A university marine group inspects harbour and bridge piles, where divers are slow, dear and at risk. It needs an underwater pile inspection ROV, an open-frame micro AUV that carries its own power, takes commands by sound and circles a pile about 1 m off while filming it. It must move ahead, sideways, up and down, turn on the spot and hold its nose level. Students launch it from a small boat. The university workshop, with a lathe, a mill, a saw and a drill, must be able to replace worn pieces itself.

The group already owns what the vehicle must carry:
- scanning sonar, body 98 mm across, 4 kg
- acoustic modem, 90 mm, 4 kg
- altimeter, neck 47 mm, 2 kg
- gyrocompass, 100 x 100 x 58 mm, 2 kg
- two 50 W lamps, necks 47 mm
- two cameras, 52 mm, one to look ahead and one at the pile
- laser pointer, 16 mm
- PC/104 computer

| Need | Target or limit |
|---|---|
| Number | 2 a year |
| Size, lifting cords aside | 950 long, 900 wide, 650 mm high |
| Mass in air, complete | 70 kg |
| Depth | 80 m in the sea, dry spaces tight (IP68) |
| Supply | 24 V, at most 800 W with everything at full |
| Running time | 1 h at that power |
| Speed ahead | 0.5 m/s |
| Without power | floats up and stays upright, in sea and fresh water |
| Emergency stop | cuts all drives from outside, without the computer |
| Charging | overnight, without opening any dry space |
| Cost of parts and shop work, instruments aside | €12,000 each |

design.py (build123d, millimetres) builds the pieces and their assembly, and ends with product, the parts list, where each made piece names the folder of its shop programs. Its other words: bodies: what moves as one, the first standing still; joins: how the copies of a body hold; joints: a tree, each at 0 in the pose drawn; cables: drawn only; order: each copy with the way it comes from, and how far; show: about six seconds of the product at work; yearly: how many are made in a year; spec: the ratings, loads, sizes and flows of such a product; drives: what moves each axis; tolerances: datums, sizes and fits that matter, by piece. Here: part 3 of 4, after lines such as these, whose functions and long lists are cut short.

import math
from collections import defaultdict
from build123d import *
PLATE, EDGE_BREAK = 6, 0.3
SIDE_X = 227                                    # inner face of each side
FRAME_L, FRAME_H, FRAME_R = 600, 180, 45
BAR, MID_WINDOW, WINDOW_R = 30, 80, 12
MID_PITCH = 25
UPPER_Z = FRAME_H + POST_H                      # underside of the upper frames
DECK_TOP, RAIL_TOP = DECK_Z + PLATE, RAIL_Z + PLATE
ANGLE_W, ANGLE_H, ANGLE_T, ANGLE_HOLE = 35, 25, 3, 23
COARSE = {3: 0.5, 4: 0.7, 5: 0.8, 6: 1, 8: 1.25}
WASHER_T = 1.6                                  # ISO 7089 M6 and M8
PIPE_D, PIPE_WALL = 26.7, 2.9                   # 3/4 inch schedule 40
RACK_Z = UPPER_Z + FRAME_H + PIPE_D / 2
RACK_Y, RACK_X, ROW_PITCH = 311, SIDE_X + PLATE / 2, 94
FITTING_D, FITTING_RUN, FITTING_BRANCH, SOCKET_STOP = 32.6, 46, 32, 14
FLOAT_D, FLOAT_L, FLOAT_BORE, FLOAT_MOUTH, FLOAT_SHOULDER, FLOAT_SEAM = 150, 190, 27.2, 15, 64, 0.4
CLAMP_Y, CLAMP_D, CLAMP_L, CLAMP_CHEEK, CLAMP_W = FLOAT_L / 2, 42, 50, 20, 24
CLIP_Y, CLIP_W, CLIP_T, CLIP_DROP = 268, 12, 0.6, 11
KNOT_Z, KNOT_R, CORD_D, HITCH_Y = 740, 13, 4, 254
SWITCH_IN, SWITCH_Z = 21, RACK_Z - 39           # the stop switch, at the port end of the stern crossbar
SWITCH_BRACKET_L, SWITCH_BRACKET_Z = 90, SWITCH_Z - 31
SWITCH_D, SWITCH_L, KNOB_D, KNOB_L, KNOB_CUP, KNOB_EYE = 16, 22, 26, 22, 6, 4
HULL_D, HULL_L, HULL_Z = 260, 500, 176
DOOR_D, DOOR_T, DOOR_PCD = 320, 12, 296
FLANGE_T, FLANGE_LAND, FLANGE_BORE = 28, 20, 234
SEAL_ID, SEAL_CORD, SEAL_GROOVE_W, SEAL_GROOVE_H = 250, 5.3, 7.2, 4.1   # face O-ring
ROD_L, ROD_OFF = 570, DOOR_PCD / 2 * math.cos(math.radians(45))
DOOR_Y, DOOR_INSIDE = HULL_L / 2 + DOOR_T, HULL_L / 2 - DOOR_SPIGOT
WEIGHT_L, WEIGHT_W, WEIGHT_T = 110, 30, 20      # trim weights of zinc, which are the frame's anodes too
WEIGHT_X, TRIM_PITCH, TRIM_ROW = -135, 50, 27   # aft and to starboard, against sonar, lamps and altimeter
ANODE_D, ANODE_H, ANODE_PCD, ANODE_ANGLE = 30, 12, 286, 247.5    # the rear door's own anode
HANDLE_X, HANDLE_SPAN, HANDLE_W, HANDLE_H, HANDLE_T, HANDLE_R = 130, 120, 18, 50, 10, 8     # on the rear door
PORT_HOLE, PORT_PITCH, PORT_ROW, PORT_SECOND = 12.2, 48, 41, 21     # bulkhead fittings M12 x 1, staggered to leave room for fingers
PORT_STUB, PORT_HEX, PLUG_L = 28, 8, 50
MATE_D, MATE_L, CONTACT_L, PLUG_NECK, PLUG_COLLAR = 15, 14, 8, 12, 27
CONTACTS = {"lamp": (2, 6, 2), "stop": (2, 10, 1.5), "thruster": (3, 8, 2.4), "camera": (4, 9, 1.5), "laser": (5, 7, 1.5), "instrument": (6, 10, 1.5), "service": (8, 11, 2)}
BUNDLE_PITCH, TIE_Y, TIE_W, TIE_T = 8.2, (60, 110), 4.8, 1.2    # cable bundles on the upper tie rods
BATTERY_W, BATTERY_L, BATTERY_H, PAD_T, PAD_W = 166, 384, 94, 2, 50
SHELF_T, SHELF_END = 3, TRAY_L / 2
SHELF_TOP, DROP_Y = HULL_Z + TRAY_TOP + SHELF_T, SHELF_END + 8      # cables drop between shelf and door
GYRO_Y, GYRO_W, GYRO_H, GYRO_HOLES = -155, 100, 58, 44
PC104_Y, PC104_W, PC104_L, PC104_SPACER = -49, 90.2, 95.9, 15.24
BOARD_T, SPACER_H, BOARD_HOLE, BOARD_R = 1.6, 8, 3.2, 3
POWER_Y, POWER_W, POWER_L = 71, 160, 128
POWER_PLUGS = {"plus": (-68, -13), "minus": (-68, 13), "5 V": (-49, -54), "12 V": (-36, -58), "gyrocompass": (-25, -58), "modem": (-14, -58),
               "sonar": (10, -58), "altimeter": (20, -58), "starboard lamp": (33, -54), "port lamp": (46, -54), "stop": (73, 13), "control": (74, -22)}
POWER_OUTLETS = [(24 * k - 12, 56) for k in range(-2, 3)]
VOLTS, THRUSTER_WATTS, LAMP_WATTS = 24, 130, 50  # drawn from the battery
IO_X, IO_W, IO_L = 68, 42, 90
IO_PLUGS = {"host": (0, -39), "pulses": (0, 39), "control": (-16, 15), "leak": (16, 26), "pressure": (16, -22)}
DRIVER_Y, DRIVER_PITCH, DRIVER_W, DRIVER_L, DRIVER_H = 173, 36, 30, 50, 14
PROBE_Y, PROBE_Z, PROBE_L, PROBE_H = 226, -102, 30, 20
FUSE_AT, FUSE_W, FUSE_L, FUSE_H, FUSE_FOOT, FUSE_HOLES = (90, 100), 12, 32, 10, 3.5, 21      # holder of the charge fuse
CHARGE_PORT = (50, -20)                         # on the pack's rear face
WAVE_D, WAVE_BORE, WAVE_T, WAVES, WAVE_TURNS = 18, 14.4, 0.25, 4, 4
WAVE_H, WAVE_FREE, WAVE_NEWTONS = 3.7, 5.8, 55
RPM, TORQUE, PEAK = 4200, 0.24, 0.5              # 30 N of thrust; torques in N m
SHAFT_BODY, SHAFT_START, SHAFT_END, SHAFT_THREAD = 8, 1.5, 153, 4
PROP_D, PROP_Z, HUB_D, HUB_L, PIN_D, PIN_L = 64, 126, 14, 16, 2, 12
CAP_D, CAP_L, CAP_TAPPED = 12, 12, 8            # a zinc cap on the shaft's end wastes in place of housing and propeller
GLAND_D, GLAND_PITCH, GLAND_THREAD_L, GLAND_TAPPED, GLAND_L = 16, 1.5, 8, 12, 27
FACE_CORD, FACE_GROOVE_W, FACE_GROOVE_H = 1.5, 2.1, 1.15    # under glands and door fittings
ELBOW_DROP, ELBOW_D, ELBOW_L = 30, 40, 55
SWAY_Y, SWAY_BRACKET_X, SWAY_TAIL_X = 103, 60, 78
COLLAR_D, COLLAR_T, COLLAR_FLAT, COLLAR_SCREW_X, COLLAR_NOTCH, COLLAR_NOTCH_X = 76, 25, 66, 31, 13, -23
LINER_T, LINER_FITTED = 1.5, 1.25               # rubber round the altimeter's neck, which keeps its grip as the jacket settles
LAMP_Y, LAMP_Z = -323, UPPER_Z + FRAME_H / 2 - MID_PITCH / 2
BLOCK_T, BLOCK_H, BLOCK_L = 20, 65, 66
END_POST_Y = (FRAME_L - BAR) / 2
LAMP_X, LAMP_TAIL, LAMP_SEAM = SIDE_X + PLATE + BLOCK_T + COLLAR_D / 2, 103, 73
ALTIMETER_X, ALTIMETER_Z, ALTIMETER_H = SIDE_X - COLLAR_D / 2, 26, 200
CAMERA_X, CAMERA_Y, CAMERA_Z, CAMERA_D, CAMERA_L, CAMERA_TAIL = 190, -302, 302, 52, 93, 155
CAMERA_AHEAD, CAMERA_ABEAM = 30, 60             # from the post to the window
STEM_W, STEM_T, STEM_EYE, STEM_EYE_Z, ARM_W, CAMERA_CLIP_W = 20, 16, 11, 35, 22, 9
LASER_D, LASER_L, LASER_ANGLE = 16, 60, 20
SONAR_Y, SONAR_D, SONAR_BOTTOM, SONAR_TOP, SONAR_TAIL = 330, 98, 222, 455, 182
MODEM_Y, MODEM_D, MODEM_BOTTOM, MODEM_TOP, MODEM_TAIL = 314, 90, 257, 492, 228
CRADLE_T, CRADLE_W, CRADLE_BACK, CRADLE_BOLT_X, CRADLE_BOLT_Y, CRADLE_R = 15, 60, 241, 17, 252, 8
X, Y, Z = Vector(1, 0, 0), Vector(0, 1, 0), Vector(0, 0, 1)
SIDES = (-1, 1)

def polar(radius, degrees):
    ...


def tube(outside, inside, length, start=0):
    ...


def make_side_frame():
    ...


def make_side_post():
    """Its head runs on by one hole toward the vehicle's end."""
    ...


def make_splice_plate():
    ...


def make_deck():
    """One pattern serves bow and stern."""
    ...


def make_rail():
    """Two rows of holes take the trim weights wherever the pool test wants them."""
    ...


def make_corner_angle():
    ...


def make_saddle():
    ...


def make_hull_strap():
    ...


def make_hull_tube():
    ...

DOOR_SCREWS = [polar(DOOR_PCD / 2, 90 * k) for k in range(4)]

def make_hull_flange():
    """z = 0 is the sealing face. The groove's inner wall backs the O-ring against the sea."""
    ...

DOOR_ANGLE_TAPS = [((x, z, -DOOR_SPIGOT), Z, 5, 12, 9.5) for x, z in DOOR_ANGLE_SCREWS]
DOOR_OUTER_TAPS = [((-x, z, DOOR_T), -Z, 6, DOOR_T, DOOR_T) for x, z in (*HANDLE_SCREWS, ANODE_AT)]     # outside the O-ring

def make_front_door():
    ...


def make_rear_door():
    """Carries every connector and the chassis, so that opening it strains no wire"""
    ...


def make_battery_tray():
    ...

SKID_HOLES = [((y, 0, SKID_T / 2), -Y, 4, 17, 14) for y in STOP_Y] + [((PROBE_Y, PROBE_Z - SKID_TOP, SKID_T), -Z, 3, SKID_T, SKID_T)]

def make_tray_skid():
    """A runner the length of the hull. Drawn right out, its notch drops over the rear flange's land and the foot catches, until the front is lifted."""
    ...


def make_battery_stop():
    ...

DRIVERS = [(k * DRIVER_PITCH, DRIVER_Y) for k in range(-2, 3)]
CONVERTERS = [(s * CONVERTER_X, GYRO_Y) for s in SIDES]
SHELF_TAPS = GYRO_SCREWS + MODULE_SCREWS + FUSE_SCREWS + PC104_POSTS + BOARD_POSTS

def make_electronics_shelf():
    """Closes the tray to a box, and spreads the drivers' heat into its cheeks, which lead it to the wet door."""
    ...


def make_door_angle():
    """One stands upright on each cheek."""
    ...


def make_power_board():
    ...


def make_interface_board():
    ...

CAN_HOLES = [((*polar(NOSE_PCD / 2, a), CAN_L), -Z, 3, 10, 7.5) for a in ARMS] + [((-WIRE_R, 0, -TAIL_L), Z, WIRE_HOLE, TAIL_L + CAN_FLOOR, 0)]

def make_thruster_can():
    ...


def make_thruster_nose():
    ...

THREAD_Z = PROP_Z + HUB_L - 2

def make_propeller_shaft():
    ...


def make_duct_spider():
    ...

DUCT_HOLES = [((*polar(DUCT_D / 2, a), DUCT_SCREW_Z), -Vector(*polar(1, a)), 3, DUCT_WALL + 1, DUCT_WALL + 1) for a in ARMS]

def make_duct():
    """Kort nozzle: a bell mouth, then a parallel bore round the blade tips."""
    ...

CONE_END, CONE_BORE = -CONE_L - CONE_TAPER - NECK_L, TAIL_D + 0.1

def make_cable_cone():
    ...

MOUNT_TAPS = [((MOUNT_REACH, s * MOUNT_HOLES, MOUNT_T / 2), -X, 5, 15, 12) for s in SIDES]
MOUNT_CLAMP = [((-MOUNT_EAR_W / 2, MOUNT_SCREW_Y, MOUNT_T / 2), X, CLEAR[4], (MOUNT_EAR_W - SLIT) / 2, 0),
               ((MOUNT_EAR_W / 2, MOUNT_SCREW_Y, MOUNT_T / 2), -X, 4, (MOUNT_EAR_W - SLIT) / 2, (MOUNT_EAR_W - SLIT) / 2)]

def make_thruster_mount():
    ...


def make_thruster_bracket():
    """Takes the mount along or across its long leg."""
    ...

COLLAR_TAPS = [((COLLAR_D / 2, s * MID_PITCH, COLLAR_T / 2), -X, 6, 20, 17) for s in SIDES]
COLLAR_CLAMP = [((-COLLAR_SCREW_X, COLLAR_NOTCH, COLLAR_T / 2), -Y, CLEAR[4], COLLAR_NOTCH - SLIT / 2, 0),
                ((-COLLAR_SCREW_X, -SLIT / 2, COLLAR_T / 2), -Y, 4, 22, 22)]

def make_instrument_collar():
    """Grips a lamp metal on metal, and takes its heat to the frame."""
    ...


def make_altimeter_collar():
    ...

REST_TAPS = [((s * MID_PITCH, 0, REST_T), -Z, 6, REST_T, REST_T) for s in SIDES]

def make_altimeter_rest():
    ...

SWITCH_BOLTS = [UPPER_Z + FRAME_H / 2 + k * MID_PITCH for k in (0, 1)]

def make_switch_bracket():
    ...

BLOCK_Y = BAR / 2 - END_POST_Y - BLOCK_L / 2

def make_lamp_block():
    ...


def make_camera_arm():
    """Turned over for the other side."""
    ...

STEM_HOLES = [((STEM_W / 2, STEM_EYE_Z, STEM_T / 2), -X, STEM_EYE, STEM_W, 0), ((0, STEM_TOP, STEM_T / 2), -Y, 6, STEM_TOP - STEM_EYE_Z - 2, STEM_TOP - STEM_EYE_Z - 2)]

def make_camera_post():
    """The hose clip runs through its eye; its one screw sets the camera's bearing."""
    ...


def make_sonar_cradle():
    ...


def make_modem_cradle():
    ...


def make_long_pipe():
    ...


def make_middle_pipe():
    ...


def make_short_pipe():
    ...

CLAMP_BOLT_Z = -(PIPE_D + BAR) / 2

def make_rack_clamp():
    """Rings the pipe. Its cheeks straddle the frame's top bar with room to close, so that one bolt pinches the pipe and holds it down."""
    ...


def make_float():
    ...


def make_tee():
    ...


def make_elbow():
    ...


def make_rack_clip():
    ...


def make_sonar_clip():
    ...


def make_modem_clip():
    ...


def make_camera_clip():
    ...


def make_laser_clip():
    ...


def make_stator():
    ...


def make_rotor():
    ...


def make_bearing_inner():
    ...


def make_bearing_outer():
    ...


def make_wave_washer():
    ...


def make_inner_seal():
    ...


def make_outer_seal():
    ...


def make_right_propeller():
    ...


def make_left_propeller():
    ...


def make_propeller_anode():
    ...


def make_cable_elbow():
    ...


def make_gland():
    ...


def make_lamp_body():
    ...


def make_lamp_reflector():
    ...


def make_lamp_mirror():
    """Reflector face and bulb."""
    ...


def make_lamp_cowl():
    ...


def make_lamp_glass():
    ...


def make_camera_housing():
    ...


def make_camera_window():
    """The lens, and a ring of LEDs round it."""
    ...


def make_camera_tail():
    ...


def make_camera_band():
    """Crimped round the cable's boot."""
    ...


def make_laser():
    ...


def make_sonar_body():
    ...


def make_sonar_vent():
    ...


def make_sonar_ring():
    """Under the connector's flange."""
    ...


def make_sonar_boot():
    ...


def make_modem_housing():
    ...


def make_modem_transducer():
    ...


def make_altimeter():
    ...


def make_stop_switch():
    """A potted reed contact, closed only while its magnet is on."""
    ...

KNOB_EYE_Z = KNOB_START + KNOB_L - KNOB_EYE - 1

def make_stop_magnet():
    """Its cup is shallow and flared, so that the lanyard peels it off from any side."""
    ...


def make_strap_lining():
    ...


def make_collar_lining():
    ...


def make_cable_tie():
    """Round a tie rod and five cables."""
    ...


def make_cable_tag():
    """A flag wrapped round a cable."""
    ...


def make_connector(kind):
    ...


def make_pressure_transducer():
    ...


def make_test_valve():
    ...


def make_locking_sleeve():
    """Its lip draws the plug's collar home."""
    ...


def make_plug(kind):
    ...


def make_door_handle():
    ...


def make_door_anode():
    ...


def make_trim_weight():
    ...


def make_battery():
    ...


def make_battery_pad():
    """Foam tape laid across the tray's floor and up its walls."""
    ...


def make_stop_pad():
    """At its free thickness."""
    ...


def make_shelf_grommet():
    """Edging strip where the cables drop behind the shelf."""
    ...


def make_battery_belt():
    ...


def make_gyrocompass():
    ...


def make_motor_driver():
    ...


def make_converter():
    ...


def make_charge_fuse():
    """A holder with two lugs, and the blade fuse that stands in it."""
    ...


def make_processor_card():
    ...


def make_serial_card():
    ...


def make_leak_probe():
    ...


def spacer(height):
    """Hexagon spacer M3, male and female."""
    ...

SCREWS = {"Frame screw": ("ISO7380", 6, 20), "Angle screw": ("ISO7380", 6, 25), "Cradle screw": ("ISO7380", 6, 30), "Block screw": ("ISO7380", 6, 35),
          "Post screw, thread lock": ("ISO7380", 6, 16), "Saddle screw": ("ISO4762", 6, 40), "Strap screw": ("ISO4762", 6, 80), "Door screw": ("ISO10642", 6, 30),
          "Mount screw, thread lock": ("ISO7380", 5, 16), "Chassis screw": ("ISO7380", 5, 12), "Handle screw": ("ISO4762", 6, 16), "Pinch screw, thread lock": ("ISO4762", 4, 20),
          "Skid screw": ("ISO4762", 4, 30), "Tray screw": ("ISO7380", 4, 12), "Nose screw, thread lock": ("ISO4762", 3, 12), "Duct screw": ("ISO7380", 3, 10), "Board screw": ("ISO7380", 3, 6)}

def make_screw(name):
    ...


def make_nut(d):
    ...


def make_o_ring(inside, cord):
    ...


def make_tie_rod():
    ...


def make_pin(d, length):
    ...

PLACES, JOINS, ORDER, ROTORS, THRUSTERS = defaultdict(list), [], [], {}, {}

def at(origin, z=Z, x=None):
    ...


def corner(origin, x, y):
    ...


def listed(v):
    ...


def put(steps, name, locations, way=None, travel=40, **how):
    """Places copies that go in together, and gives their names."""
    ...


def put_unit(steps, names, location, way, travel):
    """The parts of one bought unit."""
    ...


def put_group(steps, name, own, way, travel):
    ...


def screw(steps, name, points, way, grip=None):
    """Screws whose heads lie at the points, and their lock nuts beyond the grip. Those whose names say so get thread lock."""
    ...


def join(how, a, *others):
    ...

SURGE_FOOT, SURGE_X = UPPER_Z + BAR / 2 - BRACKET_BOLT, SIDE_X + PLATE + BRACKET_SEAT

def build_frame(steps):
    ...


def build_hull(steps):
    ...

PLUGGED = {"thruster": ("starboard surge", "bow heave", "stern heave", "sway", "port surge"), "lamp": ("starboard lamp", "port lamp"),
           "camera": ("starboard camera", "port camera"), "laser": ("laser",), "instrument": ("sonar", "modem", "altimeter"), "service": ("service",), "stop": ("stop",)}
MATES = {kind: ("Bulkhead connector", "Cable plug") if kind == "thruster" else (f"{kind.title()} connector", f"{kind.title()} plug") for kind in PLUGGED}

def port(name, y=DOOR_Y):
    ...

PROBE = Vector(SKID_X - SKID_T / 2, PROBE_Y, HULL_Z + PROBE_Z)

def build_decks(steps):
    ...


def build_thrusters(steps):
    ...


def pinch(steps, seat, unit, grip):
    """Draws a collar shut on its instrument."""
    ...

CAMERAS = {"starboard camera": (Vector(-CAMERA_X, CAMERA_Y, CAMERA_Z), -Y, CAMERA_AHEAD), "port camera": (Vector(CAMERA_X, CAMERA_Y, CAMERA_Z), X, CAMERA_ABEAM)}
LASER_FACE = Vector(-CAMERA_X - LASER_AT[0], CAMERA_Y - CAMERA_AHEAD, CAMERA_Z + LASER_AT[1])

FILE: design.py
def build_instruments(steps):
    for s in SIDES:
        out, own = X * s, []
        put(steps, "Lamp block", at((s * (SIDE_X + PLATE + BLOCK_T / 2) - BLOCK_T / 2, BLOCK_Y, LAMP_Z), X, Y), out)
        screw(steps, "Block screw", [(s * (SIDE_X + PLATE + BLOCK_T), -END_POST_Y, LAMP_Z + k * MID_PITCH / 2) for k in SIDES], out, BLOCK_T + PLATE)
        lamp = put_unit(own, ("Lamp body", "Lamp reflector", "Lamp mirror", "Lamp cowl", "Lamp glass"), at((s * LAMP_X, LAMP_Y, LAMP_Z), -Y, X), Z, 10)
        seat = at((s * LAMP_X, LAMP_Y - s * COLLAR_T / 2, LAMP_Z), Y * s, -out)
        pinch(own, seat, lamp[0], put(own, "Instrument collar", seat, Y, 130))
        put_group(steps, "port lamp" if s > 0 else "starboard lamp", own, out, 60)
        screw(steps, "Block screw", [(s * (SIDE_X + PLATE), LAMP_Y, LAMP_Z + k * MID_PITCH) for k in SIDES], -out)

    own, lined, z = [], [], FRAME_H - BAR / 2
    seat, altimeter = at((ALTIMETER_X, 0, z - COLLAR_T / 2), Z, X), put(own, "Altimeter", Pos(ALTIMETER_X, 0, ALTIMETER_Z))
    ring, lining = put(lined, "Altimeter collar", seat), put(lined, "Collar lining", seat, Z)
    join("glue", ring, lining)                      # self-adhesive
    put_group(own, "lined collar", lined, Z, 90)
    pinch(own, seat, altimeter, lining)
    put_group(steps, "altimeter", own, -Z, 230)
    screw(steps, "Frame screw", [(SIDE_X + PLATE, k * MID_PITCH, z) for k in SIDES], X)
    put(steps, "Altimeter rest", at((SIDE_X, 0, BAR / 2), -X, Y), -Z)
    screw(steps, "Post screw, thread lock", [(SIDE_X + PLATE, k * MID_PITCH, BAR / 2) for k in SIDES], X)

    for name, (centre, look, ahead) in CAMERAS.items():
        own, seat = [], corner(centre, look.cross(Z), Z)
        held = put_unit(own, ("Camera housing", "Camera window", "Camera tail", "Camera band"), at(centre + look * ahead, look), Z, 10)[:1]
        held.append(put(own, "Camera post", seat * Pos(0, 0, -STEM_T / 2), Z))
        if ahead == CAMERA_AHEAD:
            held.append(put(own, "Laser pointer", at(LASER_FACE, look), -X))
        join("clamp", put(own, "Laser clip" if len(held) > 2 else "Camera clip", seat, in_place="opened"), *held)
        put_group(steps, name, own, -Y, 180)
        screw(steps, "Post screw, thread lock", [(centre.X, centre.Y, DECK_TOP + PLATE)], Z)

    for t, name, parts, centre in ((-1, "Sonar", ("Sonar body", "Sonar boot", "Sonar vent", "Sonar ring"), SONAR_Y), (1, "Modem", ("Modem housing", "Modem transducer"), MODEM_Y)):
        unit = put_unit(steps, parts, Pos(0, t * centre), Y * t, 80)
        join("clamp", put(steps, name + " clip", at((0, t * centre, DECK_TOP + CRADLE_T / 2), Z, X * t), in_place="opened"), unit[0], name + " cradle-1")


SWITCH = Vector(SIDE_X - SWITCH_IN, FRAME_L / 2, SWITCH_Z)


def build_stop(steps):
    own = []
    put(own, "Switch bracket", corner((SIDE_X, SWITCH.Y, SWITCH_BRACKET_Z), -X, -Y))
    put_unit(own, ("Stop switch", "Stop magnet"), at(SWITCH, Y, Z), Y, 40)
    put(own, "Port nut", at(SWITCH - Y * ANGLE_T, -Y, Z), -Y)
    put_group(steps, "stop", own, Y, 60)
    screw(steps, "Frame screw", [(SIDE_X + PLATE, END_POST_Y, z) for z in SWITCH_BOLTS], X, PLATE + ANGLE_T)


def build_crossbar(t):
    """Gives its steps, and the fitting that ends each lengthwise pipe."""
    steps, y, ends = [], t * RACK_Y, {}
    middle = put(steps, "Middle pipe", at((0, y, RACK_Z), X))
    for s in SIDES:
        last = middle
        for k in (-1, 0, 1):
            x = s * (RACK_X + k * ROW_PITCH)
            ends[x] = put(steps, "Elbow" if k > 0 else "Tee", corner((x, y, RACK_Z), X * -s, Y * -t), X * s)
            join("glue", ends[x], last)                                     # solvent cement
            if k < 1:
                last = put(steps, "Short pipe", at((x + s * ROW_PITCH / 2, y, RACK_Z), X), X * s)
                join("glue", ends[x], last)
    return steps, ends


def build_rack(steps):
    pipes = {}
    for s in SIDES:
        own, x = [], s * RACK_X
        pipes[x] = put(own, "Long pipe", at((x, 0, RACK_Z), Y))
        join("clamp", pipes[x], *[put(own, "Rack clamp", Pos(x, t * CLAMP_Y, RACK_Z), Y * t, 240) for t in SIDES])
        put_group(steps, "port pipe" if s > 0 else "starboard pipe", own, Z, 50)
        screw(steps, "Cradle screw", [(x + s * CLAMP_CHEEK / 2, t * CLAMP_Y, RACK_Z + CLAMP_BOLT_Z) for t in SIDES], X * s, CLAMP_CHEEK)
        for clip in put(steps, "Rack clip", [at((x, t * CLIP_Y, RACK_Z), -Y, X) for t in SIDES], in_place="opened"):
            join("clamp", clip, pipes[x], f"Side frame-{3 + s}")
    rows = [s * (RACK_X + k * ROW_PITCH) for s in SIDES for k in SIDES]
    for t in (1, -1):
        own, ends = build_crossbar(t)
        put_group(steps, "stern crossbar" if t > 0 else "bow crossbar", own, Y * t, 40)
        if t > 0:
            for number, x in enumerate(rows, 1):
                row = []
                pipes[x] = put(row, "Long pipe", at((x, 0, RACK_Z), Y))
                for k in (1, 0, -1):
                    put(row, "Float", at((x, k * FLOAT_L, RACK_Z), Y), -Y, (k + 2) * FLOAT_L + 30)
                steps += [{"group": f"float row {number}", "steps": row}, {"put": [f"@float row {number}"], "path": [[0, SOCKET_STOP - FITTING_BRANCH - 0.5, 0], [0, 0, FLOAT_D]]}]
        for x, fitting in ends.items():
            join("glue", fitting, pipes[x])


def build_plugs(steps):
    for kind, names in PLUGGED.items():
        seats = [at(port(name, DOOR_Y + PORT_HEX), Y, X) for name in names]
        put(steps, MATES[kind][1], seats, Y, 30)
        put(steps, "Locking sleeve", seats, Y, PLUG_L)


def bundle(s, y, angle=None):
    """The middle of a side's cable bundle, or the place of a cable at an angle round it."""
    u, v = polar(DOOR_PCD / 2 + BUNDLE_PITCH, 45)
    du, dv = (0, 0) if angle is None else polar(BUNDLE_PITCH, angle)
    return Vector(s * (u + du), y, HULL_Z + v + dv)


SONAR_LANE, CAMERA_LANE, LANE_END = (170, 214), (150, 290), DOOR_Y + 28     # where their cables pass the rear door's rim


def build_tags(steps):
    for s, rod in ((1, "Tie rod-1"), (-1, "Tie rod-2")):
        join("tie", rod, *put(steps, "Cable tie", [at(bundle(s, y), Y, (s, 0, 1)) for y in TIE_Y], in_place="tied"))
    put(steps, "Cable tag", [at((14, -SONAR_Y, 75), (-0.4, 0, 1), (-1, 0, -0.4)), at((CAMERA_X + CAMERA_ABEAM - CAMERA_TAIL - 11, CAMERA_Y, CAMERA_Z), X, -Z)], in_place="wound")
    put(steps, "Cable tag", [at((x, DOOR_Y, z), Y, flag) for (x, z), flag in ((SONAR_LANE, -Z), (CAMERA_LANE, Z))], in_place="wound")


for stage in (build_frame, build_hull, build_decks, build_thrusters, build_plugs, build_instruments, build_stop, build_rack, build_tags):
    stage(ORDER)


# ================================================================ cables
# Supply rails, all from the 24 V 50 Ah battery through its 80 A protection, 10 mm2 leads, screw terminals and the shunt on the power board; 63 A at the peak:
#   motors 24 V, 27 A rated and 56 A peak: a 70 A fuse and a 100 A relay; then for each thruster (5.4 A, peak 11.3) a 15 A fuse, an XT30 plug, a 15 A driver,
#     a 20 A bulkhead connector and a cable of 3 x 1.5 mm2. A second relay first charges this rail through 10 ohms, and the big one closes on less than 3 V
#   lamps 24 V 4 A: a 7.5 A fuse, switched on the power board, one bulkhead connector each
#   instruments 24 V 1.4 A: a 7.5 A fuse, then a self-resetting one and a plug each for sonar, modem, altimeter, gyrocompass and the 12 V converter; their data go to the serial card
#   12 V 0.4 A from the instrument converter: both cameras; their video goes to the serial card
#   5 V 2.5 A from the computer converter, which has a 3 A fuse to itself: PC/104 stack, and through its RS-232 host leads both interface boards
# Charging, 8 A for 6.3 h, has a path of its own that doesn't touch the power board: service connector, a 10 A fuse on the shelf, the pack's separate charge port.
# The service plug has no cable: it links two pins that switch the pack's output on, so pulling it makes the whole vehicle dead. The charger's plug leaves
# those pins open, so that nothing runs and its current falls to the cut-off; the laptop's lead links them.
# Each interface board sends the pulses of the drivers on its side. The port one also feeds the laser, through a self-resetting fuse; the starboard one reads leak probe,
# pressure, heat and current, switches the lamps and holds the relays in. The reed stop switch lies in series with both relays' coils and cuts all five drives;
# the controller reads that switch and the motor rail back, so it ends the pulses too and won't arm on a stuck contact. The switch sits at the rack's stern,
# on a lead and plug of its own; its magnet is pulled off by hand, or by the lanyard that lies above the floats. A cut lead or pulled plug stops the drives too.
CABLES = []


def cable(d, points, bend=60, finish="black rubber", lead=()):
    """Straight runs between the points, joined by bends; lead is its way inside a thruster."""
    points = [Vector(p) for p in points]
    legs = [b - a for a, b in zip(points, points[1:])]
    room = [leg.length * (0.97 if k in (0, len(legs) - 1) else 0.49) for k, leg in enumerate(legs)]
    through = [*lead, (points[0], legs[0])]
    for k, (a, b) in enumerate(zip(legs, legs[1:])):
        reach = min(bend * math.tan(math.radians(a.get_angle(b)) / 2), room[k], room[k + 1])
        through += [(points[k + 1] - a.normalized() * reach, a), (points[k + 1] + b.normalized() * reach, b)]
    through.append((points[-1], legs[-1]))
    CABLES.append({"d": d, "finish": finish, "through": [["vehicle", listed(p), listed(way.normalized())] for p, way in through]})


def wet(name, d, points, loop):
    """From an instrument along the points, straight on past the rear door's rim, round a loop of slack, into its plug."""
    plug, (x, _, z) = port(name, DOOR_Y + PORT_HEX + PLUG_L), points[-1]
    cable(d, [*points, (x, LANE_END, z), (x, loop, (z + 3 * plug.Z) / 4), (plug.X, loop, plug.Z), plug], lead=THRUSTERS[name]["lead"] if name in THRUSTERS else ())


def tied(s, angle, x, z):
    """Through a side's cable ties, and out to a lane that clears the flange."""
    return [bundle(s, TIE_Y[0] - 22, angle), bundle(s, TIE_Y[1] + 22, angle), (s * x, 195, z)]


def lay_wet_cables():
    for s, side in ((-1, "starboard"), (1, "port")):
        t = THRUSTERS[side + " surge"]
        wet(side + " surge", 6, [t["exit"], (s * SURGE_X, -222, t["exit"].Z), (s * 178, -222, 250), (s * 176, -100, 236), *tied(s, -15, 176, 232)], 395)
        wet(side + " lamp", 8, [(s * LAMP_X, LAMP_Y + LAMP_TAIL, LAMP_Z), (s * LAMP_X, -110, LAMP_Z), (s * 172, -110, 385), *tied(s, 45, 168, 262)], 408)
    t = THRUSTERS["bow heave"]
    coil = [(x, y, 318 + 2.5 * k) for k, (x, y) in enumerate([(55, -85), (55, 25), (-55, 25), (-55, -85)] * 2 + [(55, -85), (55, -20)])]
    wet("bow heave", 6, [t["exit"], t["exit"] - X * 48, (-130, -85, 322), *coil, (-40, -20, 346), (-104, -20, 325), *tied(-1, 165, 140, 312)], 380)
    t = THRUSTERS["stern heave"]
    wet("stern heave", 6, [t["exit"], t["exit"] + X * 58, (140, 230, 318)], 385)
    t = THRUSTERS["sway"]
    wet("sway", 6, [t["exit"], t["exit"] + X * 26, (196, SWAY_Y, 280), (192, 195, 276)], 402)
    wet("starboard camera", 6, [(-CAMERA_X, CAMERA_Y - CAMERA_AHEAD + CAMERA_TAIL, CAMERA_Z), (-CAMERA_X, -130, CAMERA_Z), *tied(-1, 105, *CAMERA_LANE)], 372)
    tail = Vector(CAMERA_X + CAMERA_ABEAM - CAMERA_TAIL, CAMERA_Y, CAMERA_Z)
    wet("port camera", 6, [tail, tail - X * 36, (62, -274, 338), (72, -205, 338), (130, -120, 310), *tied(1, 105, *CAMERA_LANE)], 372)
    tail = LASER_FACE + Y * LASER_L
    wet("laser", 4, [tail, tail + Y * 14, (-192, -232, 258), (-188, -120, 248), *tied(-1, None, 186, 246)], 388)
    wet("altimeter", 6, [(ALTIMETER_X, 0, ALTIMETER_Z + ALTIMETER_H), (ALTIMETER_X, 0, 262), *tied(1, None, 186, 246)], 398)
    wet("sonar", 7, [(0, -SONAR_Y, SONAR_TAIL), (0, -SONAR_Y, 110), (28, -SONAR_Y, 40), (120, -310, 22), (166, -262, 110), (170, -200, 214), *tied(1, -75, *SONAR_LANE)], 378)
    plug = port("modem", DOOR_Y + PORT_HEX + PLUG_L)
    cable(6, [(0, MODEM_Y, MODEM_TAIL), (0, MODEM_Y, 186), (-10, 392, 186), (plug.X, 392, plug.Z), plug])
    plug, x = port("stop", DOOR_Y + PORT_HEX + PLUG_L), SWITCH.X
    cable(4, [SWITCH - Y * PORT_STUB, (x, 246, SWITCH_Z), (x, 246, 378), (x, 282, 378), (x, 282, 186), (186, 384, 150), (plug.X, 384, plug.Z), plug])

def lay_cords():
    """The lifting bridle, hitched round pipe and frame at each corner and tied together at the top, and the stop's lanyard."""
    r, bar, under = (PIPE_D + CORD_D) / 2, PLATE / 2 + CORD_D * 0.75, UPPER_Z + FRAME_H - BAR - CORD_D * 0.75
    turn = [(r, RACK_Z + r), (r, RACK_Z - r), (bar, under), (-bar, under), (-r, RACK_Z - r), (-r, RACK_Z + r)]
    shoulder, neck = Vector(218, 246, 612), Vector(40, 45, 690)
    for s in SIDES:
        for t in SIDES:
            hitch = [(s * (RACK_X + u), t * (HITCH_Y + CORD_D * (0.5 - k / len(turn) * 1.1)), z) for k, (u, z) in enumerate(turn * 2)]
            cable(CORD_D, [(s * RACK_X, hitch[0][1], RACK_Z + r), *hitch, (s * RACK_X, hitch[-1][1], RACK_Z + r)], r, "black cord")
            cable(CORD_D, [(s * RACK_X, t * HITCH_Y, RACK_Z + r), *[(s * p.X, t * p.Y, p.Z) for p in (shoulder, neck)], (0, 0, KNOT_Z)], 200, "black cord")
    cable(CORD_D, [(*polar(KNOT_R * math.sqrt(2), 90 * k), KNOT_Z - KNOT_R + 1.1 * k) for k in range(18)], KNOT_R, "black cord")
    eye = SWITCH + Y * KNOB_EYE_Z                   # the lanyard floats, and keeps some slack when the bridle is taut
    cable(2, [eye - Z * KNOB_D / 2, eye + Z * 62, (128, 322, 604), (112, 220, 606), shoulder + (neck - shoulder) * 0.55], 40, "#8a1c14 cord")


BOARD_TOP, CARD_TOP = SHELF_TOP + SPACER_H + BOARD_T, SHELF_TOP + SPACER_H + 2 * BOARD_T + PC104_SPACER + 9
LOOM_Z, LOOM_R, CREST = HULL_Z + 97, FLANGE_BORE / 2 - 2, (45, HULL_Z + 101)     # the loom keeps inside the flange and arches over the relay
LUG_H = 8


def on_power(u, v):
    return Vector(u, POWER_Y + v, BOARD_TOP)


def on_io(s, name):
    return Vector(s * IO_X + IO_PLUGS[name][0], PC104_Y + IO_PLUGS[name][1], BOARD_TOP)


def on_module(centre, u, end):
    return Vector(centre[0] + u, centre[1] + end * (DRIVER_L / 2 - 6), SHELF_TOP + DRIVER_H)


def on_card(u, v):
    return Vector(u, PC104_Y + v, CARD_TOP)


def above(point, d):
    return Vector(point.X, point.Y, min(LOOM_Z, HULL_Z + math.sqrt((LOOM_R - d / 2) ** 2 - point.X ** 2)))


def overhead(d, a, b):
    crest = [(max(-CREST[0], min(CREST[0], (a.X + b.X) / 2)), POWER_Y, CREST[1])] if a.Y < POWER_Y - POWER_L / 4 < POWER_Y + POWER_L / 4 < b.Y else []
    return [above(a, d), *crest, above(b, d)]


def arch(d, a, b, finish):
    cable(d, [a, *overhead(d, a, b), b], 4 * d, finish)


def dry(d, start, name, finish, shift=0):
    """Over the boards, and down behind the shelf to a fitting in the rear door."""
    end = port(name, DOOR_Y - PORT_STUB) + X * shift
    drop = Vector(end.X, DROP_Y, end.Z)
    cable(d, [start, *overhead(d, start, drop), drop, end], 4 * d, finish)


def lay_dry_cables():
    red, black, grey, blue = "red plastic", "black plastic", "grey plastic", "blue plastic"
    plugs = {name: on_power(*spot) for name, spot in POWER_PLUGS.items()}
    back = BATTERY_L / 2
    for x, name, colour in ((-PORT_PITCH * 0.75, "plus", red), (-PORT_PITCH * 1.25, "minus", black)):
        drop, lug = Vector(x, DROP_Y, HULL_Z), plugs[name] + Z * LUG_H
        cable(6.5, [(x, back, HULL_Z), drop, *overhead(6.5, drop, lug), lug], 20, colour)
    service = port("service", DOOR_Y - PORT_STUB)
    inlet, outlet = (Vector(FUSE_AT[0], FUSE_AT[1] + s * (FUSE_L / 2 - 4), SHELF_TOP + FUSE_H) for s in SIDES)
    socket, drop = Vector(CHARGE_PORT[0], back, HULL_Z + CHARGE_PORT[1]), Vector(CHARGE_PORT[0], DROP_Y, HULL_Z + CHARGE_PORT[1])
    dry(3, inlet, "service", red, -3)
    cable(3, [outlet, *overhead(3, outlet, drop), drop, socket], 12, red)
    cable(3, [socket - Z * 6, drop - Z * 6, (service.X - 3, DROP_Y, service.Z + 3), service + Vector(-3, 0, 3)], 12, black)
    cable(2, [(service.X, back, service.Z + 16), (service.X, back + 22, service.Z + 16), service - Y * 10, service], 20, grey)    # on and off
    for name, outlet, driver in zip(PLUGGED["thruster"], POWER_OUTLETS, DRIVERS):
        arch(4, on_power(*outlet), on_module(driver, 8, -1), red)
        arch(2, on_io(-1 if driver[0] < 0 else 1, "pulses"), on_module(driver, -8, -1), "white plastic")
        dry(4, on_module(driver, 0, 1), name, blue)
    for name in PLUGGED["lamp"]:
        dry(3, plugs[name], name, red)
    dry(2, plugs["stop"], "stop", "yellow plastic")
    dry(2, on_io(-1, "pressure"), "pressure", grey)
    dry(2, on_io(1, "control"), "laser", grey)
    arch(3, on_io(-1, "control"), plugs["control"], grey)
    arch(2, on_io(-1, "leak"), Vector(PROBE.X - 1.5, DROP_Y, PROBE.Z + PROBE_H / 2), grey)
    for plug, converter in zip(("5 V", "12 V"), CONVERTERS):
        arch(3, plugs[plug], on_module(converter, math.copysign(8, -converter[0]), 1), red)
    arch(3, on_module(CONVERTERS[0], 8, -1), on_card(-38, -14), "orange plastic")
    for s, name in zip(SIDES, PLUGGED["camera"]):
        dry(2, on_module(CONVERTERS[1], -8, 1), name, "yellow plastic", s)
        dry(2, on_card(s * 24, 40), name, black, -3 * s)
        arch(2, on_card(s * 38, 14), on_io(s, "host"), grey)
    for u, name in zip((8, -8, 16), PLUGGED["instrument"]):
        dry(2, plugs[name], name, red, 2)
        dry(2, on_card(u, 40), name, grey, -2)
    dry(3, on_card(0, 40), "service", blue, 3)
    face, level = GYRO_Y + GYRO_W / 2 - 2, CARD_TOP + 14
    for u, start, colour in ((POWER_PLUGS["gyrocompass"][0], plugs["gyrocompass"], red), (10, on_card(10, -40), grey)):
        cable(2, [start, (u, start.Y, level), (u, face, level)], 8, colour)


lay_wet_cables()
lay_cords()
lay_dry_cables()


# ================================================================ assembly and product
def copies(name, piece):
    return [location * piece for location in PLACES[name]]


if __name__ == "__main__":
    assembly = Compound(children=[
        *copies("Side frame", make_side_frame()),  # Side frame
        *copies("Side post", make_side_post()),  # Side post
        *copies("Splice plate", make_splice_plate()),  # Splice plate
        *copies("Deck", make_deck()),  # Deck
        *copies("Rail", make_rail()),  # Rail
        *copies("Corner angle", make_corner_angle()),  # Corner angle
        *copies("Saddle", make_saddle()),  # Saddle
        *copies("Hull strap", make_hull_strap()),  # Hull strap
        *copies("Trim weight", make_trim_weight()),  # Trim weight
        *copies("Hull tube", make_hull_tube()),  # Hull tube
        *copies("Hull flange", make_hull_flange()),  # Hull flange
        *copies("Front door", make_front_door()),  # Front door
        *copies("Rear door", make_rear_door()),  # Rear door
        *copies("Battery tray", make_battery_tray()),  # Battery tray
        *copies("Tray skid", make_tray_skid()),  # Tray skid
        *copies("Battery stop", make_battery_stop()),  # Battery stop
        *copies("Electronics shelf", make_electronics_shelf()),  # Electronics shelf
        *copies("Door angle", make_door_angle()),  # Door angle
        *copies("Power board", make_power_board()),  # Power board
        *copies("Interface board", make_interface_board()),  # Interface board
        *copies("Thruster can", make_thruster_can()),  # Thruster can
        *copies("Thruster nose", make_thruster_nose()),  # Thruster nose
        *copies("Propeller shaft", make_propeller_shaft()),  # Propeller shaft
        *copies("Duct spider", make_duct_spider()),  # Duct spider
        *copies("Duct", make_duct()),  # Duct
        *copies("Cable cone", make_cable_cone()),  # Cable cone
        *copies("Thruster mount", make_thruster_mount()),  # Thruster mount
        *copies("Thruster bracket", make_thruster_bracket()),  # Thruster bracket
        *copies("Instrument collar", make_instrument_collar()),  # Instrument collar
        *copies("Altimeter collar", make_altimeter_collar()),  # Altimeter collar
        *copies("Altimeter rest", make_altimeter_rest()),  # Altimeter rest
        *copies("Switch bracket", make_switch_bracket()),  # Switch bracket
        *copies("Lamp block", make_lamp_block()),  # Lamp block
        *copies("Camera arm", make_camera_arm()),  # Camera arm
        *copies("Camera post", make_camera_post()),  # Camera post
        *copies("Sonar cradle", make_sonar_cradle()),  # Sonar cradle
        *copies("Modem cradle", make_modem_cradle()),  # Modem cradle
        *copies("Long pipe", make_long_pipe()),  # Long pipe
        *copies("Middle pipe", make_middle_pipe()),  # Middle pipe
        *copies("Short pipe", make_short_pipe()),  # Short pipe
        *copies("Rack clamp", make_rack_clamp()),  # Rack clamp
        *copies("Door seal", make_o_ring(SEAL_ID, SEAL_CORD)),  # Door seal
        *copies("Port seal", make_o_ring(13, FACE_CORD)),  # Port seal
        *copies("Bulkhead connector", make_connector("thruster")),  # Bulkhead connector
        *copies("Lamp connector", make_connector("lamp")),  # Lamp connector
        *copies("Camera connector", make_connector("camera")),  # Camera connector
        *copies("Laser connector", make_connector("laser")),  # Laser connector
        *copies("Instrument connector", make_connector("instrument")),  # Instrument connector
        *copies("Service connector", make_connector("service")),  # Service connector
        *copies("Stop connector", make_connector("stop")),  # Stop connector
        *copies("Door handle", make_door_handle()),  # Door handle
        *copies("Door anode", make_door_anode()),  # Door anode
        *copies("Pressure transducer", make_pressure_transducer()),  # Pressure transducer
        *copies("Stop switch", make_stop_switch()),  # Stop switch
        *copies("Stop magnet", make_stop_magnet()),  # Stop magnet
        *copies("Test valve", make_test_valve()),  # Test valve
        *copies("Leak probe", make_leak_probe()),  # Leak probe
        *copies("Battery pad", make_battery_pad()),  # Battery pad
        *copies("Stop pad", make_stop_pad()),  # Stop pad
        *copies("Battery", make_battery()),  # Battery
        *copies("Battery belt", make_battery_belt()),  # Battery belt
        *copies("Gyrocompass", make_gyrocompass()),  # Gyrocompass
        *copies("Motor driver", make_motor_driver()),  # Motor driver
        *copies("Computer converter", make_converter()),  # Computer converter
        *copies("Instrument converter", make_converter()),  # Instrument converter
        *copies("Charge fuse", make_charge_fuse()),  # Charge fuse
        *copies("Board spacer", spacer(SPACER_H)),  # Board spacer
        *copies("Processor card", make_processor_card()),  # Processor card
        *copies("Stack spacer", spacer(PC104_SPACER)),  # Stack spacer
        *copies("Serial card", make_serial_card()),  # Serial card
        *copies("Tie rod", make_tie_rod()),  # Tie rod
        *copies("Rod washer", tube(16, 8.4, WASHER_T)),  # Rod washer
        *copies("Saddle washer", tube(12, 6.4, WASHER_T)),  # Saddle washer
        *copies("Strap lining", make_strap_lining()),  # Strap lining
        *copies("Collar lining", make_collar_lining()),  # Collar lining
        *copies("Shelf grommet", make_shelf_grommet()),  # Shelf grommet
        *copies("Cable tie", make_cable_tie()),  # Cable tie
        *copies("Wave washer", make_wave_washer()),  # Wave washer
        *copies("Motor stator", make_stator()),  # Motor stator
        *copies("Motor rotor", make_rotor()),  # Motor rotor
        *copies("Bearing inner ring", make_bearing_inner()),  # Bearing inner ring
        *copies("Bearing outer ring", make_bearing_outer()),  # Bearing outer ring
        *copies("Nose seal", make_o_ring(32, 2)),  # Nose seal
        *copies("Cover seal", make_o_ring(38, 2)),  # Cover seal
        *copies("Gland seal", make_o_ring(17, FACE_CORD)),  # Gland seal
        *copies("Inner lip seal", make_inner_seal()),  # Inner lip seal
        *copies("Outer lip seal", make_outer_seal()),  # Outer lip seal
        *copies("Drive pin", make_pin(PIN_D, PIN_L)),  # Drive pin
        *copies("Right propeller", make_right_propeller()),  # Right propeller
        *copies("Propeller anode", make_propeller_anode()),  # Propeller anode
        *copies("Cable elbow", make_cable_elbow()),  # Cable elbow
        *copies("Cable gland", make_gland()),  # Cable gland
        *copies("Left propeller", make_left_propeller()),  # Left propeller
        *copies("Cable plug", make_plug("thruster")),  # Cable plug
        *copies("Lamp plug", make_plug("lamp")),  # Lamp plug
        *copies("Camera plug", make_plug("camera")),  # Camera plug
        *copies("Laser plug", make_plug("laser")),  # Laser plug
        *copies("Instrument plug", make_plug("instrument")),  # Instrument plug
        *copies("Service plug", make_plug("service")),  # Service plug
        *copies("Stop plug", make_plug("stop")),  # Stop plug
        *copies("Locking sleeve", make_locking_sleeve()),  # Locking sleeve
        *copies("Lamp body", make_lamp_body()),  # Lamp body
        *copies("Lamp reflector", make_lamp_reflector()),  # Lamp reflector
        *copies("Lamp mirror", make_lamp_mirror()),  # Lamp mirror
        *copies("Lamp cowl", make_lamp_cowl()),  # Lamp cowl
        *copies("Lamp glass", make_lamp_glass()),  # Lamp glass
        *copies("Altimeter", make_altimeter()),  # Altimeter
        *copies("Camera housing", make_camera_housing()),  # Camera housing
        *copies("Camera window", make_camera_window()),  # Camera window
        *copies("Camera tail", make_camera_tail()),  # Camera tail
        *copies("Camera band", make_camera_band()),  # Camera band
        *copies("Laser pointer", make_laser()),  # Laser pointer
        *copies("Laser clip", make_laser_clip()),  # Laser clip
        *copies("Camera clip", make_camera_clip()),  # Camera clip
        *copies("Sonar body", make_sonar_body()),  # Sonar body
        *copies("Sonar boot", make_sonar_boot()),  # Sonar boot
        *copies("Sonar vent", make_sonar_vent()),  # Sonar vent
        *copies("Sonar ring", make_sonar_ring()),  # Sonar ring
        *copies("Sonar clip", make_sonar_clip()),  # Sonar clip
        *copies("Modem housing", make_modem_housing()),  # Modem housing
        *copies("Modem transducer", make_modem_transducer()),  # Modem transducer
        *copies("Modem clip", make_modem_clip()),  # Modem clip
        *copies("Rack clip", make_rack_clip()),  # Rack clip
        *copies("Tee", make_tee()),  # Tee
        *copies("Elbow", make_elbow()),  # Elbow
        *copies("Float", make_float()),  # Float
        *copies("Cable tag", make_cable_tag()),  # Cable tag
        *copies("Frame screw", make_screw("Frame screw")),  # Frame screw
        *copies("Frame nut", make_nut(6)),  # Frame nut
        *copies("Angle screw", make_screw("Angle screw")),  # Angle screw
        *copies("Saddle screw", make_screw("Saddle screw")),  # Saddle screw
        *copies("Strap screw", make_screw("Strap screw")),  # Strap screw
        *copies("Door screw", make_screw("Door screw")),  # Door screw
        *copies("Port nut", make_nut(12)),  # Port nut
        *copies("Chassis screw", make_screw("Chassis screw")),  # Chassis screw
        *copies("Handle screw", make_screw("Handle screw")),  # Handle screw
        *copies("Skid screw", make_screw("Skid screw")),  # Skid screw
        *copies("Duct screw", make_screw("Duct screw")),  # Duct screw
        *copies("Tray screw", make_screw("Tray screw")),  # Tray screw
        *copies("Tray nut", make_nut(4)),  # Tray nut
        *copies("Board screw", make_screw("Board screw")),  # Board screw
        *copies("Rod nut", make_nut(8)),  # Rod nut
        *copies("Cradle screw", make_screw("Cradle screw")),  # Cradle screw
        *copies("Nose screw, thread lock", make_screw("Nose screw, thread lock")),  # Nose screw, thread lock
        *copies("Propeller nut", make_nut(SHAFT_THREAD)),  # Propeller nut
        *copies("Pinch screw, thread lock", make_screw("Pinch screw, thread lock")),  # Pinch screw, thread lock
        *copies("Mount screw, thread lock", make_screw("Mount screw, thread lock")),  # Mount screw, thread lock
        *copies("Block screw", make_screw("Block screw")),  # Block screw
        *copies("Post screw, thread lock", make_screw("Post screw, thread lock")),  # Post screw, thread lock
    ])

SHEET, ALLOY, PROFILE, STAINLESS, ACETAL = "aluminium 5052-H32", "aluminium 6061-T6", "aluminium 6063-T6", "stainless steel 316", "acetal (POM)"
BRIGHT, DARK, GREY, BLACK = "aluminium", "black anodised", "#7f838f plastic", "black plastic"
MADE = {
    "Side frame": (SHEET, BRIGHT),
    "Side post": (SHEET, BRIGHT),
    "Splice plate": (SHEET, BRIGHT),
    "Deck": (SHEET, BRIGHT),
    "Rail": (SHEET, BRIGHT),
    "Corner angle": (PROFILE, BRIGHT),
    "Saddle": ("PVC", GREY),
    "Hull strap": (STAINLESS, "stainless steel"),
    "Hull tube": ("PVC", BLACK),
    "Hull flange": ("PVC", BLACK),
    "Front door": (ALLOY, BRIGHT),
    "Rear door": (ALLOY, BRIGHT),
    "Battery tray": (SHEET, BRIGHT),
    "Tray skid": ("PVC", GREY),
    "Battery stop": ("PVC", GREY),
    "Electronics shelf": (SHEET, BRIGHT),
    "Door angle": (PROFILE, BRIGHT),
    "Power board": ("FR4", "green"),
    "Interface board": ("FR4", "green"),
    "Thruster can": (ALLOY, DARK),
    "Thruster nose": (ALLOY, DARK),
    "Propeller shaft": (STAINLESS, "stainless steel"),
    "Duct spider": (SHEET, "#8a1c1c anodised"),
    "Duct": (ACETAL, BLACK),
    "Cable cone": ("PVC", GREY),
    "Thruster mount": (ALLOY, DARK),
    "Thruster bracket": (PROFILE, BRIGHT),
    "Instrument collar": (ALLOY, DARK),
    "Altimeter collar": (ALLOY, DARK),
    "Altimeter rest": (ALLOY, BRIGHT),
    "Switch bracket": (PROFILE, BRIGHT),
    "Lamp block": (ALLOY, BRIGHT),
    "Camera arm": (SHEET, BRIGHT),
    "Camera post": (ALLOY, BRIGHT),
    "Sonar cradle": (ALLOY, BRIGHT),
    "Modem cradle": (ALLOY, BRIGHT),
    "Long pipe": ("PVC", GREY),
    "Middle pipe": ("PVC", GREY),
    "Short pipe": ("PVC", GREY),
    "Rack clamp": ("PA12", "#26262a plastic"),
}


def thread(male, d, pitch, start, end):
    return {"male": male, "d": d, "pitch": pitch, "from": listed(start), "to": listed(end)}


def taps(holes):
    return [thread(False, d, COARSE[d], start, Vector(start) + way * depth) for start, way, d, _, depth in holes if depth]


THREADS = {
    "Hull flange": [thread(False, 6, 1, (*p, 0), (*p, -FLANGE_T)) for p in DOOR_SCREWS],
    "Rear door": taps(DOOR_ANGLE_TAPS + DOOR_OUTER_TAPS),
    "Tray skid": taps(SKID_HOLES),
    "Electronics shelf": [thread(False, 3, 0.5, (*p, SHELF_T), (*p, 0)) for p in SHELF_TAPS],
    "Thruster can": taps(CAN_HOLES),
    "Propeller shaft": [thread(True, SHAFT_THREAD, COARSE[SHAFT_THREAD], (0, 0, SHAFT_END), (0, 0, THREAD_Z + 1))],
    "Duct": taps(DUCT_HOLES),
    "Cable cone": [thread(False, GLAND_D, GLAND_PITCH, (0, 0, CONE_END), (0, 0, CONE_END + GLAND_TAPPED))],
    "Thruster mount": taps(MOUNT_TAPS + MOUNT_CLAMP),
    "Instrument collar": taps(COLLAR_TAPS + COLLAR_CLAMP),
    "Altimeter collar": taps(COLLAR_TAPS + COLLAR_CLAMP),
    "Altimeter rest": taps(REST_TAPS),
    "Camera post": taps(STEM_HOLES),
}


def bought(name, material, finish, grams, **more):
    return {"bought": name, "material": material, "finish": finish, "grams": grams, **more}


def spacer_piece(height):
    return bought(f"hexagon spacer M3 x {height:g}, male and female", "brass C360", "nickel", round(0.14 * height, 1), threads=[thread(True, 3, 0.5, (0, 0, 0), (0, 0, -6)), thread(False, 3, 0.5, (0, 0, height), (0, 0, height - 6))])


def door_fitting(name, material, finish, grams, *more):
    return bought(name + ", M12 x 1", material, finish, grams, threads=[thread(True, 12, 1, (0, 0, -8), (0, 0, -PORT_STUB)), *more])


def clip(size, grams):
    return bought(f"worm-drive hose clip {size} mm, A4", STAINLESS, "stainless steel", grams, flexible=True)


MOTOR = f"frameless brushless motor 36 x 40, {VOLTS} V {THRUSTER_WATTS} W, {TORQUE} N m at {RPM} rpm, sensorless"
LAMP, CAMERA = f"underwater spotlight {VOLTS} V {LAMP_WATTS} W", "underwater video camera 12 V 2 W"
SONAR, MODEM = "scanning sonar 24 V 10 W", "acoustic modem 24 V 8 W"
STOP = "potted reed stop switch 1 A, M12 x 1, with lead and pull-off magnet"
WAYS = {kind: f"{count} contacts, keyed, {20 if pin > 2 else 10 if pin > 1.5 else 5} A" for kind, (count, _, pin) in CONTACTS.items()}
BOUGHT = {
    "Float": bought("hard-shell seine float 150 x 190, for 200 m", "ABS", "#f4dc14 plastic", 600),
    "Tee": bought("PVC pipe tee 3/4 inch", "PVC", GREY, 48),
    "Elbow": bought("PVC pipe elbow 3/4 inch", "PVC", GREY, 35),
    "Rack clip": clip("25-40", 8), "Sonar clip": clip("110-130", 22), "Modem clip": clip("100-120", 20), "Camera clip": clip("50-70", 9), "Laser clip": clip("60-80", 10),
    "Motor stator": bought(MOTOR, "electrical steel M270-35A", "copper", 210),
    "Motor rotor": bought(MOTOR, "steel C45", "nickel", 78),
    "Bearing inner ring": {"bought": "BEARING 626"}, "Bearing outer ring": {"bought": "BEARING 626"},
    "Wave washer": bought(f"crest-to-crest wave spring {WAVE_BORE} x {WAVE_D} x {WAVE_T}, {WAVE_FREE} free, {WAVE_NEWTONS} N at {WAVE_H}", "stainless spring steel 301", "stainless steel", 0.7, flexible=True),
    "Inner lip seal": bought("rotary shaft lip seal 6 x 15 x 4, pressure type, 10 bar", "rubber NBR", "black rubber", 1),
    "Outer lip seal": bought("rotary shaft lip seal 6 x 19 x 5, pressure type, 10 bar", "rubber NBR", "black rubber", 2),
    "Right propeller": bought("four-blade boat propeller 64 mm, right hand", "brass CC754S", "brass", 45),
    "Left propeller": bought("four-blade boat propeller 64 mm, left hand", "brass CC754S", "brass", 45),
    "Propeller anode": bought(f"zinc cap anode {CAP_D} x {CAP_L}, cast on a self-locking stainless M{SHAFT_THREAD} insert", "zinc", "zinc", 7,
                              threads=[thread(False, SHAFT_THREAD, COARSE[SHAFT_THREAD], (0, 0, 0), (0, 0, CAP_TAPPED))]),
    "Cable elbow": bought("PVC reducing elbow 42 x M16", "PVC", GREY, 60, threads=[thread(False, GLAND_D, GLAND_PITCH, (ELBOW_L, 0, -ELBOW_DROP), (ELBOW_L - GLAND_TAPPED, 0, -ELBOW_DROP))]),
    "Cable gland": bought("cable gland M16 x 1.5 with O-ring flange and bend guard, IP68 10 bar", "PA6", BLACK, 8, threads=[thread(True, GLAND_D, GLAND_PITCH, (0, 0, 0), (0, 0, -GLAND_THREAD_L))]),
    "Lamp body": bought(LAMP, ALLOY, BLACK, 250), "Lamp reflector": bought(LAMP, ALLOY, "#6b5f30 paint", 80), "Lamp mirror": bought(LAMP, ALLOY, "chrome", 10),
    "Lamp cowl": bought(LAMP, ACETAL, "#333338 plastic", 70), "Lamp glass": bought(LAMP, "glass", "clear", 90),
    "Camera housing": bought(CAMERA, STAINLESS, "stainless steel", 420), "Camera window": bought(CAMERA, "glass", "#30343c plastic", 12), "Camera tail": bought(CAMERA, ACETAL, BLACK, 65),
    "Camera band": bought(CAMERA, STAINLESS, "stainless steel", 3),
    "Laser pointer": bought("underwater laser pointer 5 V 5 mW", ALLOY, DARK, 40),
    "Sonar body": bought(SONAR, ALLOY, BLACK, 3500), "Sonar boot": bought(SONAR, "TPU", "#1565d0 plastic", 500),
    "Sonar vent": bought(SONAR, STAINLESS, "stainless steel", 1.5), "Sonar ring": bought(SONAR, STAINLESS, "stainless steel", 4),
    "Modem housing": bought(MODEM, ALLOY, "#c0281e paint", 3700), "Modem transducer": bought(MODEM, "TPU", BLACK, 300),
    "Altimeter": bought("echo altimeter 24 V 2 W, stainless case in a moulded polyurethane jacket", STAINLESS, BLACK, 2000),
    **{socket: door_fitting("wet-mate bulkhead connector, " + WAYS[kind], STAINLESS, BLACK, 40, thread(True, MATE_D, 1, (0, 0, PORT_HEX + MATE_L), (0, 0, PORT_HEX + 1)))
       for kind, (socket, _) in MATES.items()},
    **{plug: bought("wet-mate cable plug, " + WAYS[kind], "rubber CR", "black rubber", 15) for kind, (_, plug) in MATES.items()},
    "Pressure transducer": door_fitting("pressure transducer 10 bar, 5 V", STAINLESS, "stainless steel", 55),
    "Stop switch": bought(STOP, ACETAL, BLACK, 15, threads=[thread(True, 12, 1, (0, 0, -1), (0, 0, -PORT_STUB))]), "Stop magnet": bought(STOP, ACETAL, "red plastic", 20),
    "Test valve": door_fitting("pressure relief and vacuum test valve", ALLOY, DARK, 20),
    "Locking sleeve": bought("locking sleeve M15 x 1 for wet-mate plugs", ACETAL, "#c0281e plastic", 8, threads=[thread(False, MATE_D, 1, (0, 0, 1), (0, 0, MATE_L))]),
    "Door handle": bought(f"bridge handle, holes {HANDLE_SPAN} apart, 1 kN", "PA6-GF30", BLACK, 50),
    "Door anode": bought(f"zinc button anode {ANODE_D} x {ANODE_H}", "zinc", "zinc", 47),
    "Trim weight": bought(f"bolt-on zinc bar anode {WEIGHT_L} x {WEIGHT_W} x {WEIGHT_T}, holes {TRIM_PITCH} apart", "zinc", "zinc", 460),
    "Battery": bought("lithium polymer battery pack 24 V 50 Ah in a hard case, with 80 A protection board, switched output, separate 10 A charge port and thermistor", "PVC", "#2a4fa0 plastic", 13000),
    "Charge fuse": bought("screw-down holder with mini blade fuse 10 A 32 V", "PA6", BLACK, 8),
    "Collar lining": bought(f"self-adhesive ribbed clamp lining {COLLAR_T} x {LINER_T}", "rubber EPDM", "black rubber", 6),
    "Strap lining": bought("self-adhesive ribbed clamp lining 25 x 4", "rubber EPDM", "black rubber", 40),
    "Shelf grommet": bought("self-adhesive edging strip for 3 mm sheet", "rubber EPDM", "black rubber", 4),
    "Cable tie": bought("cable tie 4.8 x 160", "PA6", BLACK, 0.8, flexible=True),
    "Battery pad": bought("self-adhesive foam tape 50 x 2", "foam", "black rubber", 4),
    "Stop pad": bought("self-adhesive foam tape 12 x 1.5", "foam", "black rubber", 0.5),
    "Battery belt": bought("hook-and-loop strap 25 mm", "webbing", "black fabric", 15, flexible=True),
    "Cable tag": bought("wrap-round cable flag", "PVC", "#f0d010 plastic", 1.5, flexible=True),
    "Gyrocompass": bought("fibre-optic gyrocompass 24 V 8 W", ALLOY, "#c8a23c paint", 2000),
    "Motor driver": bought("reversing sensorless brushless motor driver 24 V 15 A", ALLOY, "#a02020 paint", 45),
    "Computer converter": bought("DC-DC converter 24 V to 5 V 30 W", ALLOY, DARK, 60),
    "Instrument converter": bought("DC-DC converter 24 V to 12 V 30 W", ALLOY, DARK, 60),
    "Processor card": bought("PC/104 processor module 5 V 8 W", "FR4", "#1c6b35 plastic", 120),
    "Serial card": bought("PC/104 serial and video capture module 5 V 3 W", "FR4", "#1c6b35 plastic", 90),
    "Leak probe": bought("water leak probe 5 V", "FR4", "#1c6b35 plastic", 3),
    "Board spacer": spacer_piece(SPACER_H), "Stack spacer": spacer_piece(PC104_SPACER),
    "Door seal": {"bought": f"ORING {SEAL_ID}x{SEAL_CORD}", "material": "rubber NBR"},
    "Nose seal": {"bought": "ORING 32x2", "material": "rubber NBR"},
    "Cover seal": {"bought": "ORING 38x2", "material": "rubber NBR"},
    "Port seal": {"bought": f"ORING 13x{FACE_CORD}", "material": "rubber NBR"},
    "Gland seal": {"bought": f"ORING 17x{FACE_CORD}", "material": "rubber NBR"},
}
STANDARD = {"Drive pin": f"ISO2338 {PIN_D}x{PIN_L}", "Tie rod": f"ROD M8x{ROD_L}", "Rod washer": "ISO7089 M8", "Saddle washer": "ISO7089 M6", "Rod nut": "ISO10511 M8", "Frame nut": "ISO10511 M6",
            "Propeller nut": f"ISO10511 M{SHAFT_THREAD}", "Tray nut": "ISO10511 M4", "Port nut": "ISO4035 M12x1",
            **{name: f"{standard} M{d}x{length}" for name, (standard, d, length) in SCREWS.items()}}


def fit(d, z, size, ra=0.8):
    return {"at": [d / 2, 0, z], "size": size, "ra": ra}


def shoulder(d, z, place=0.05):
    return {"at": [d / 2, 0, z], "place": place}
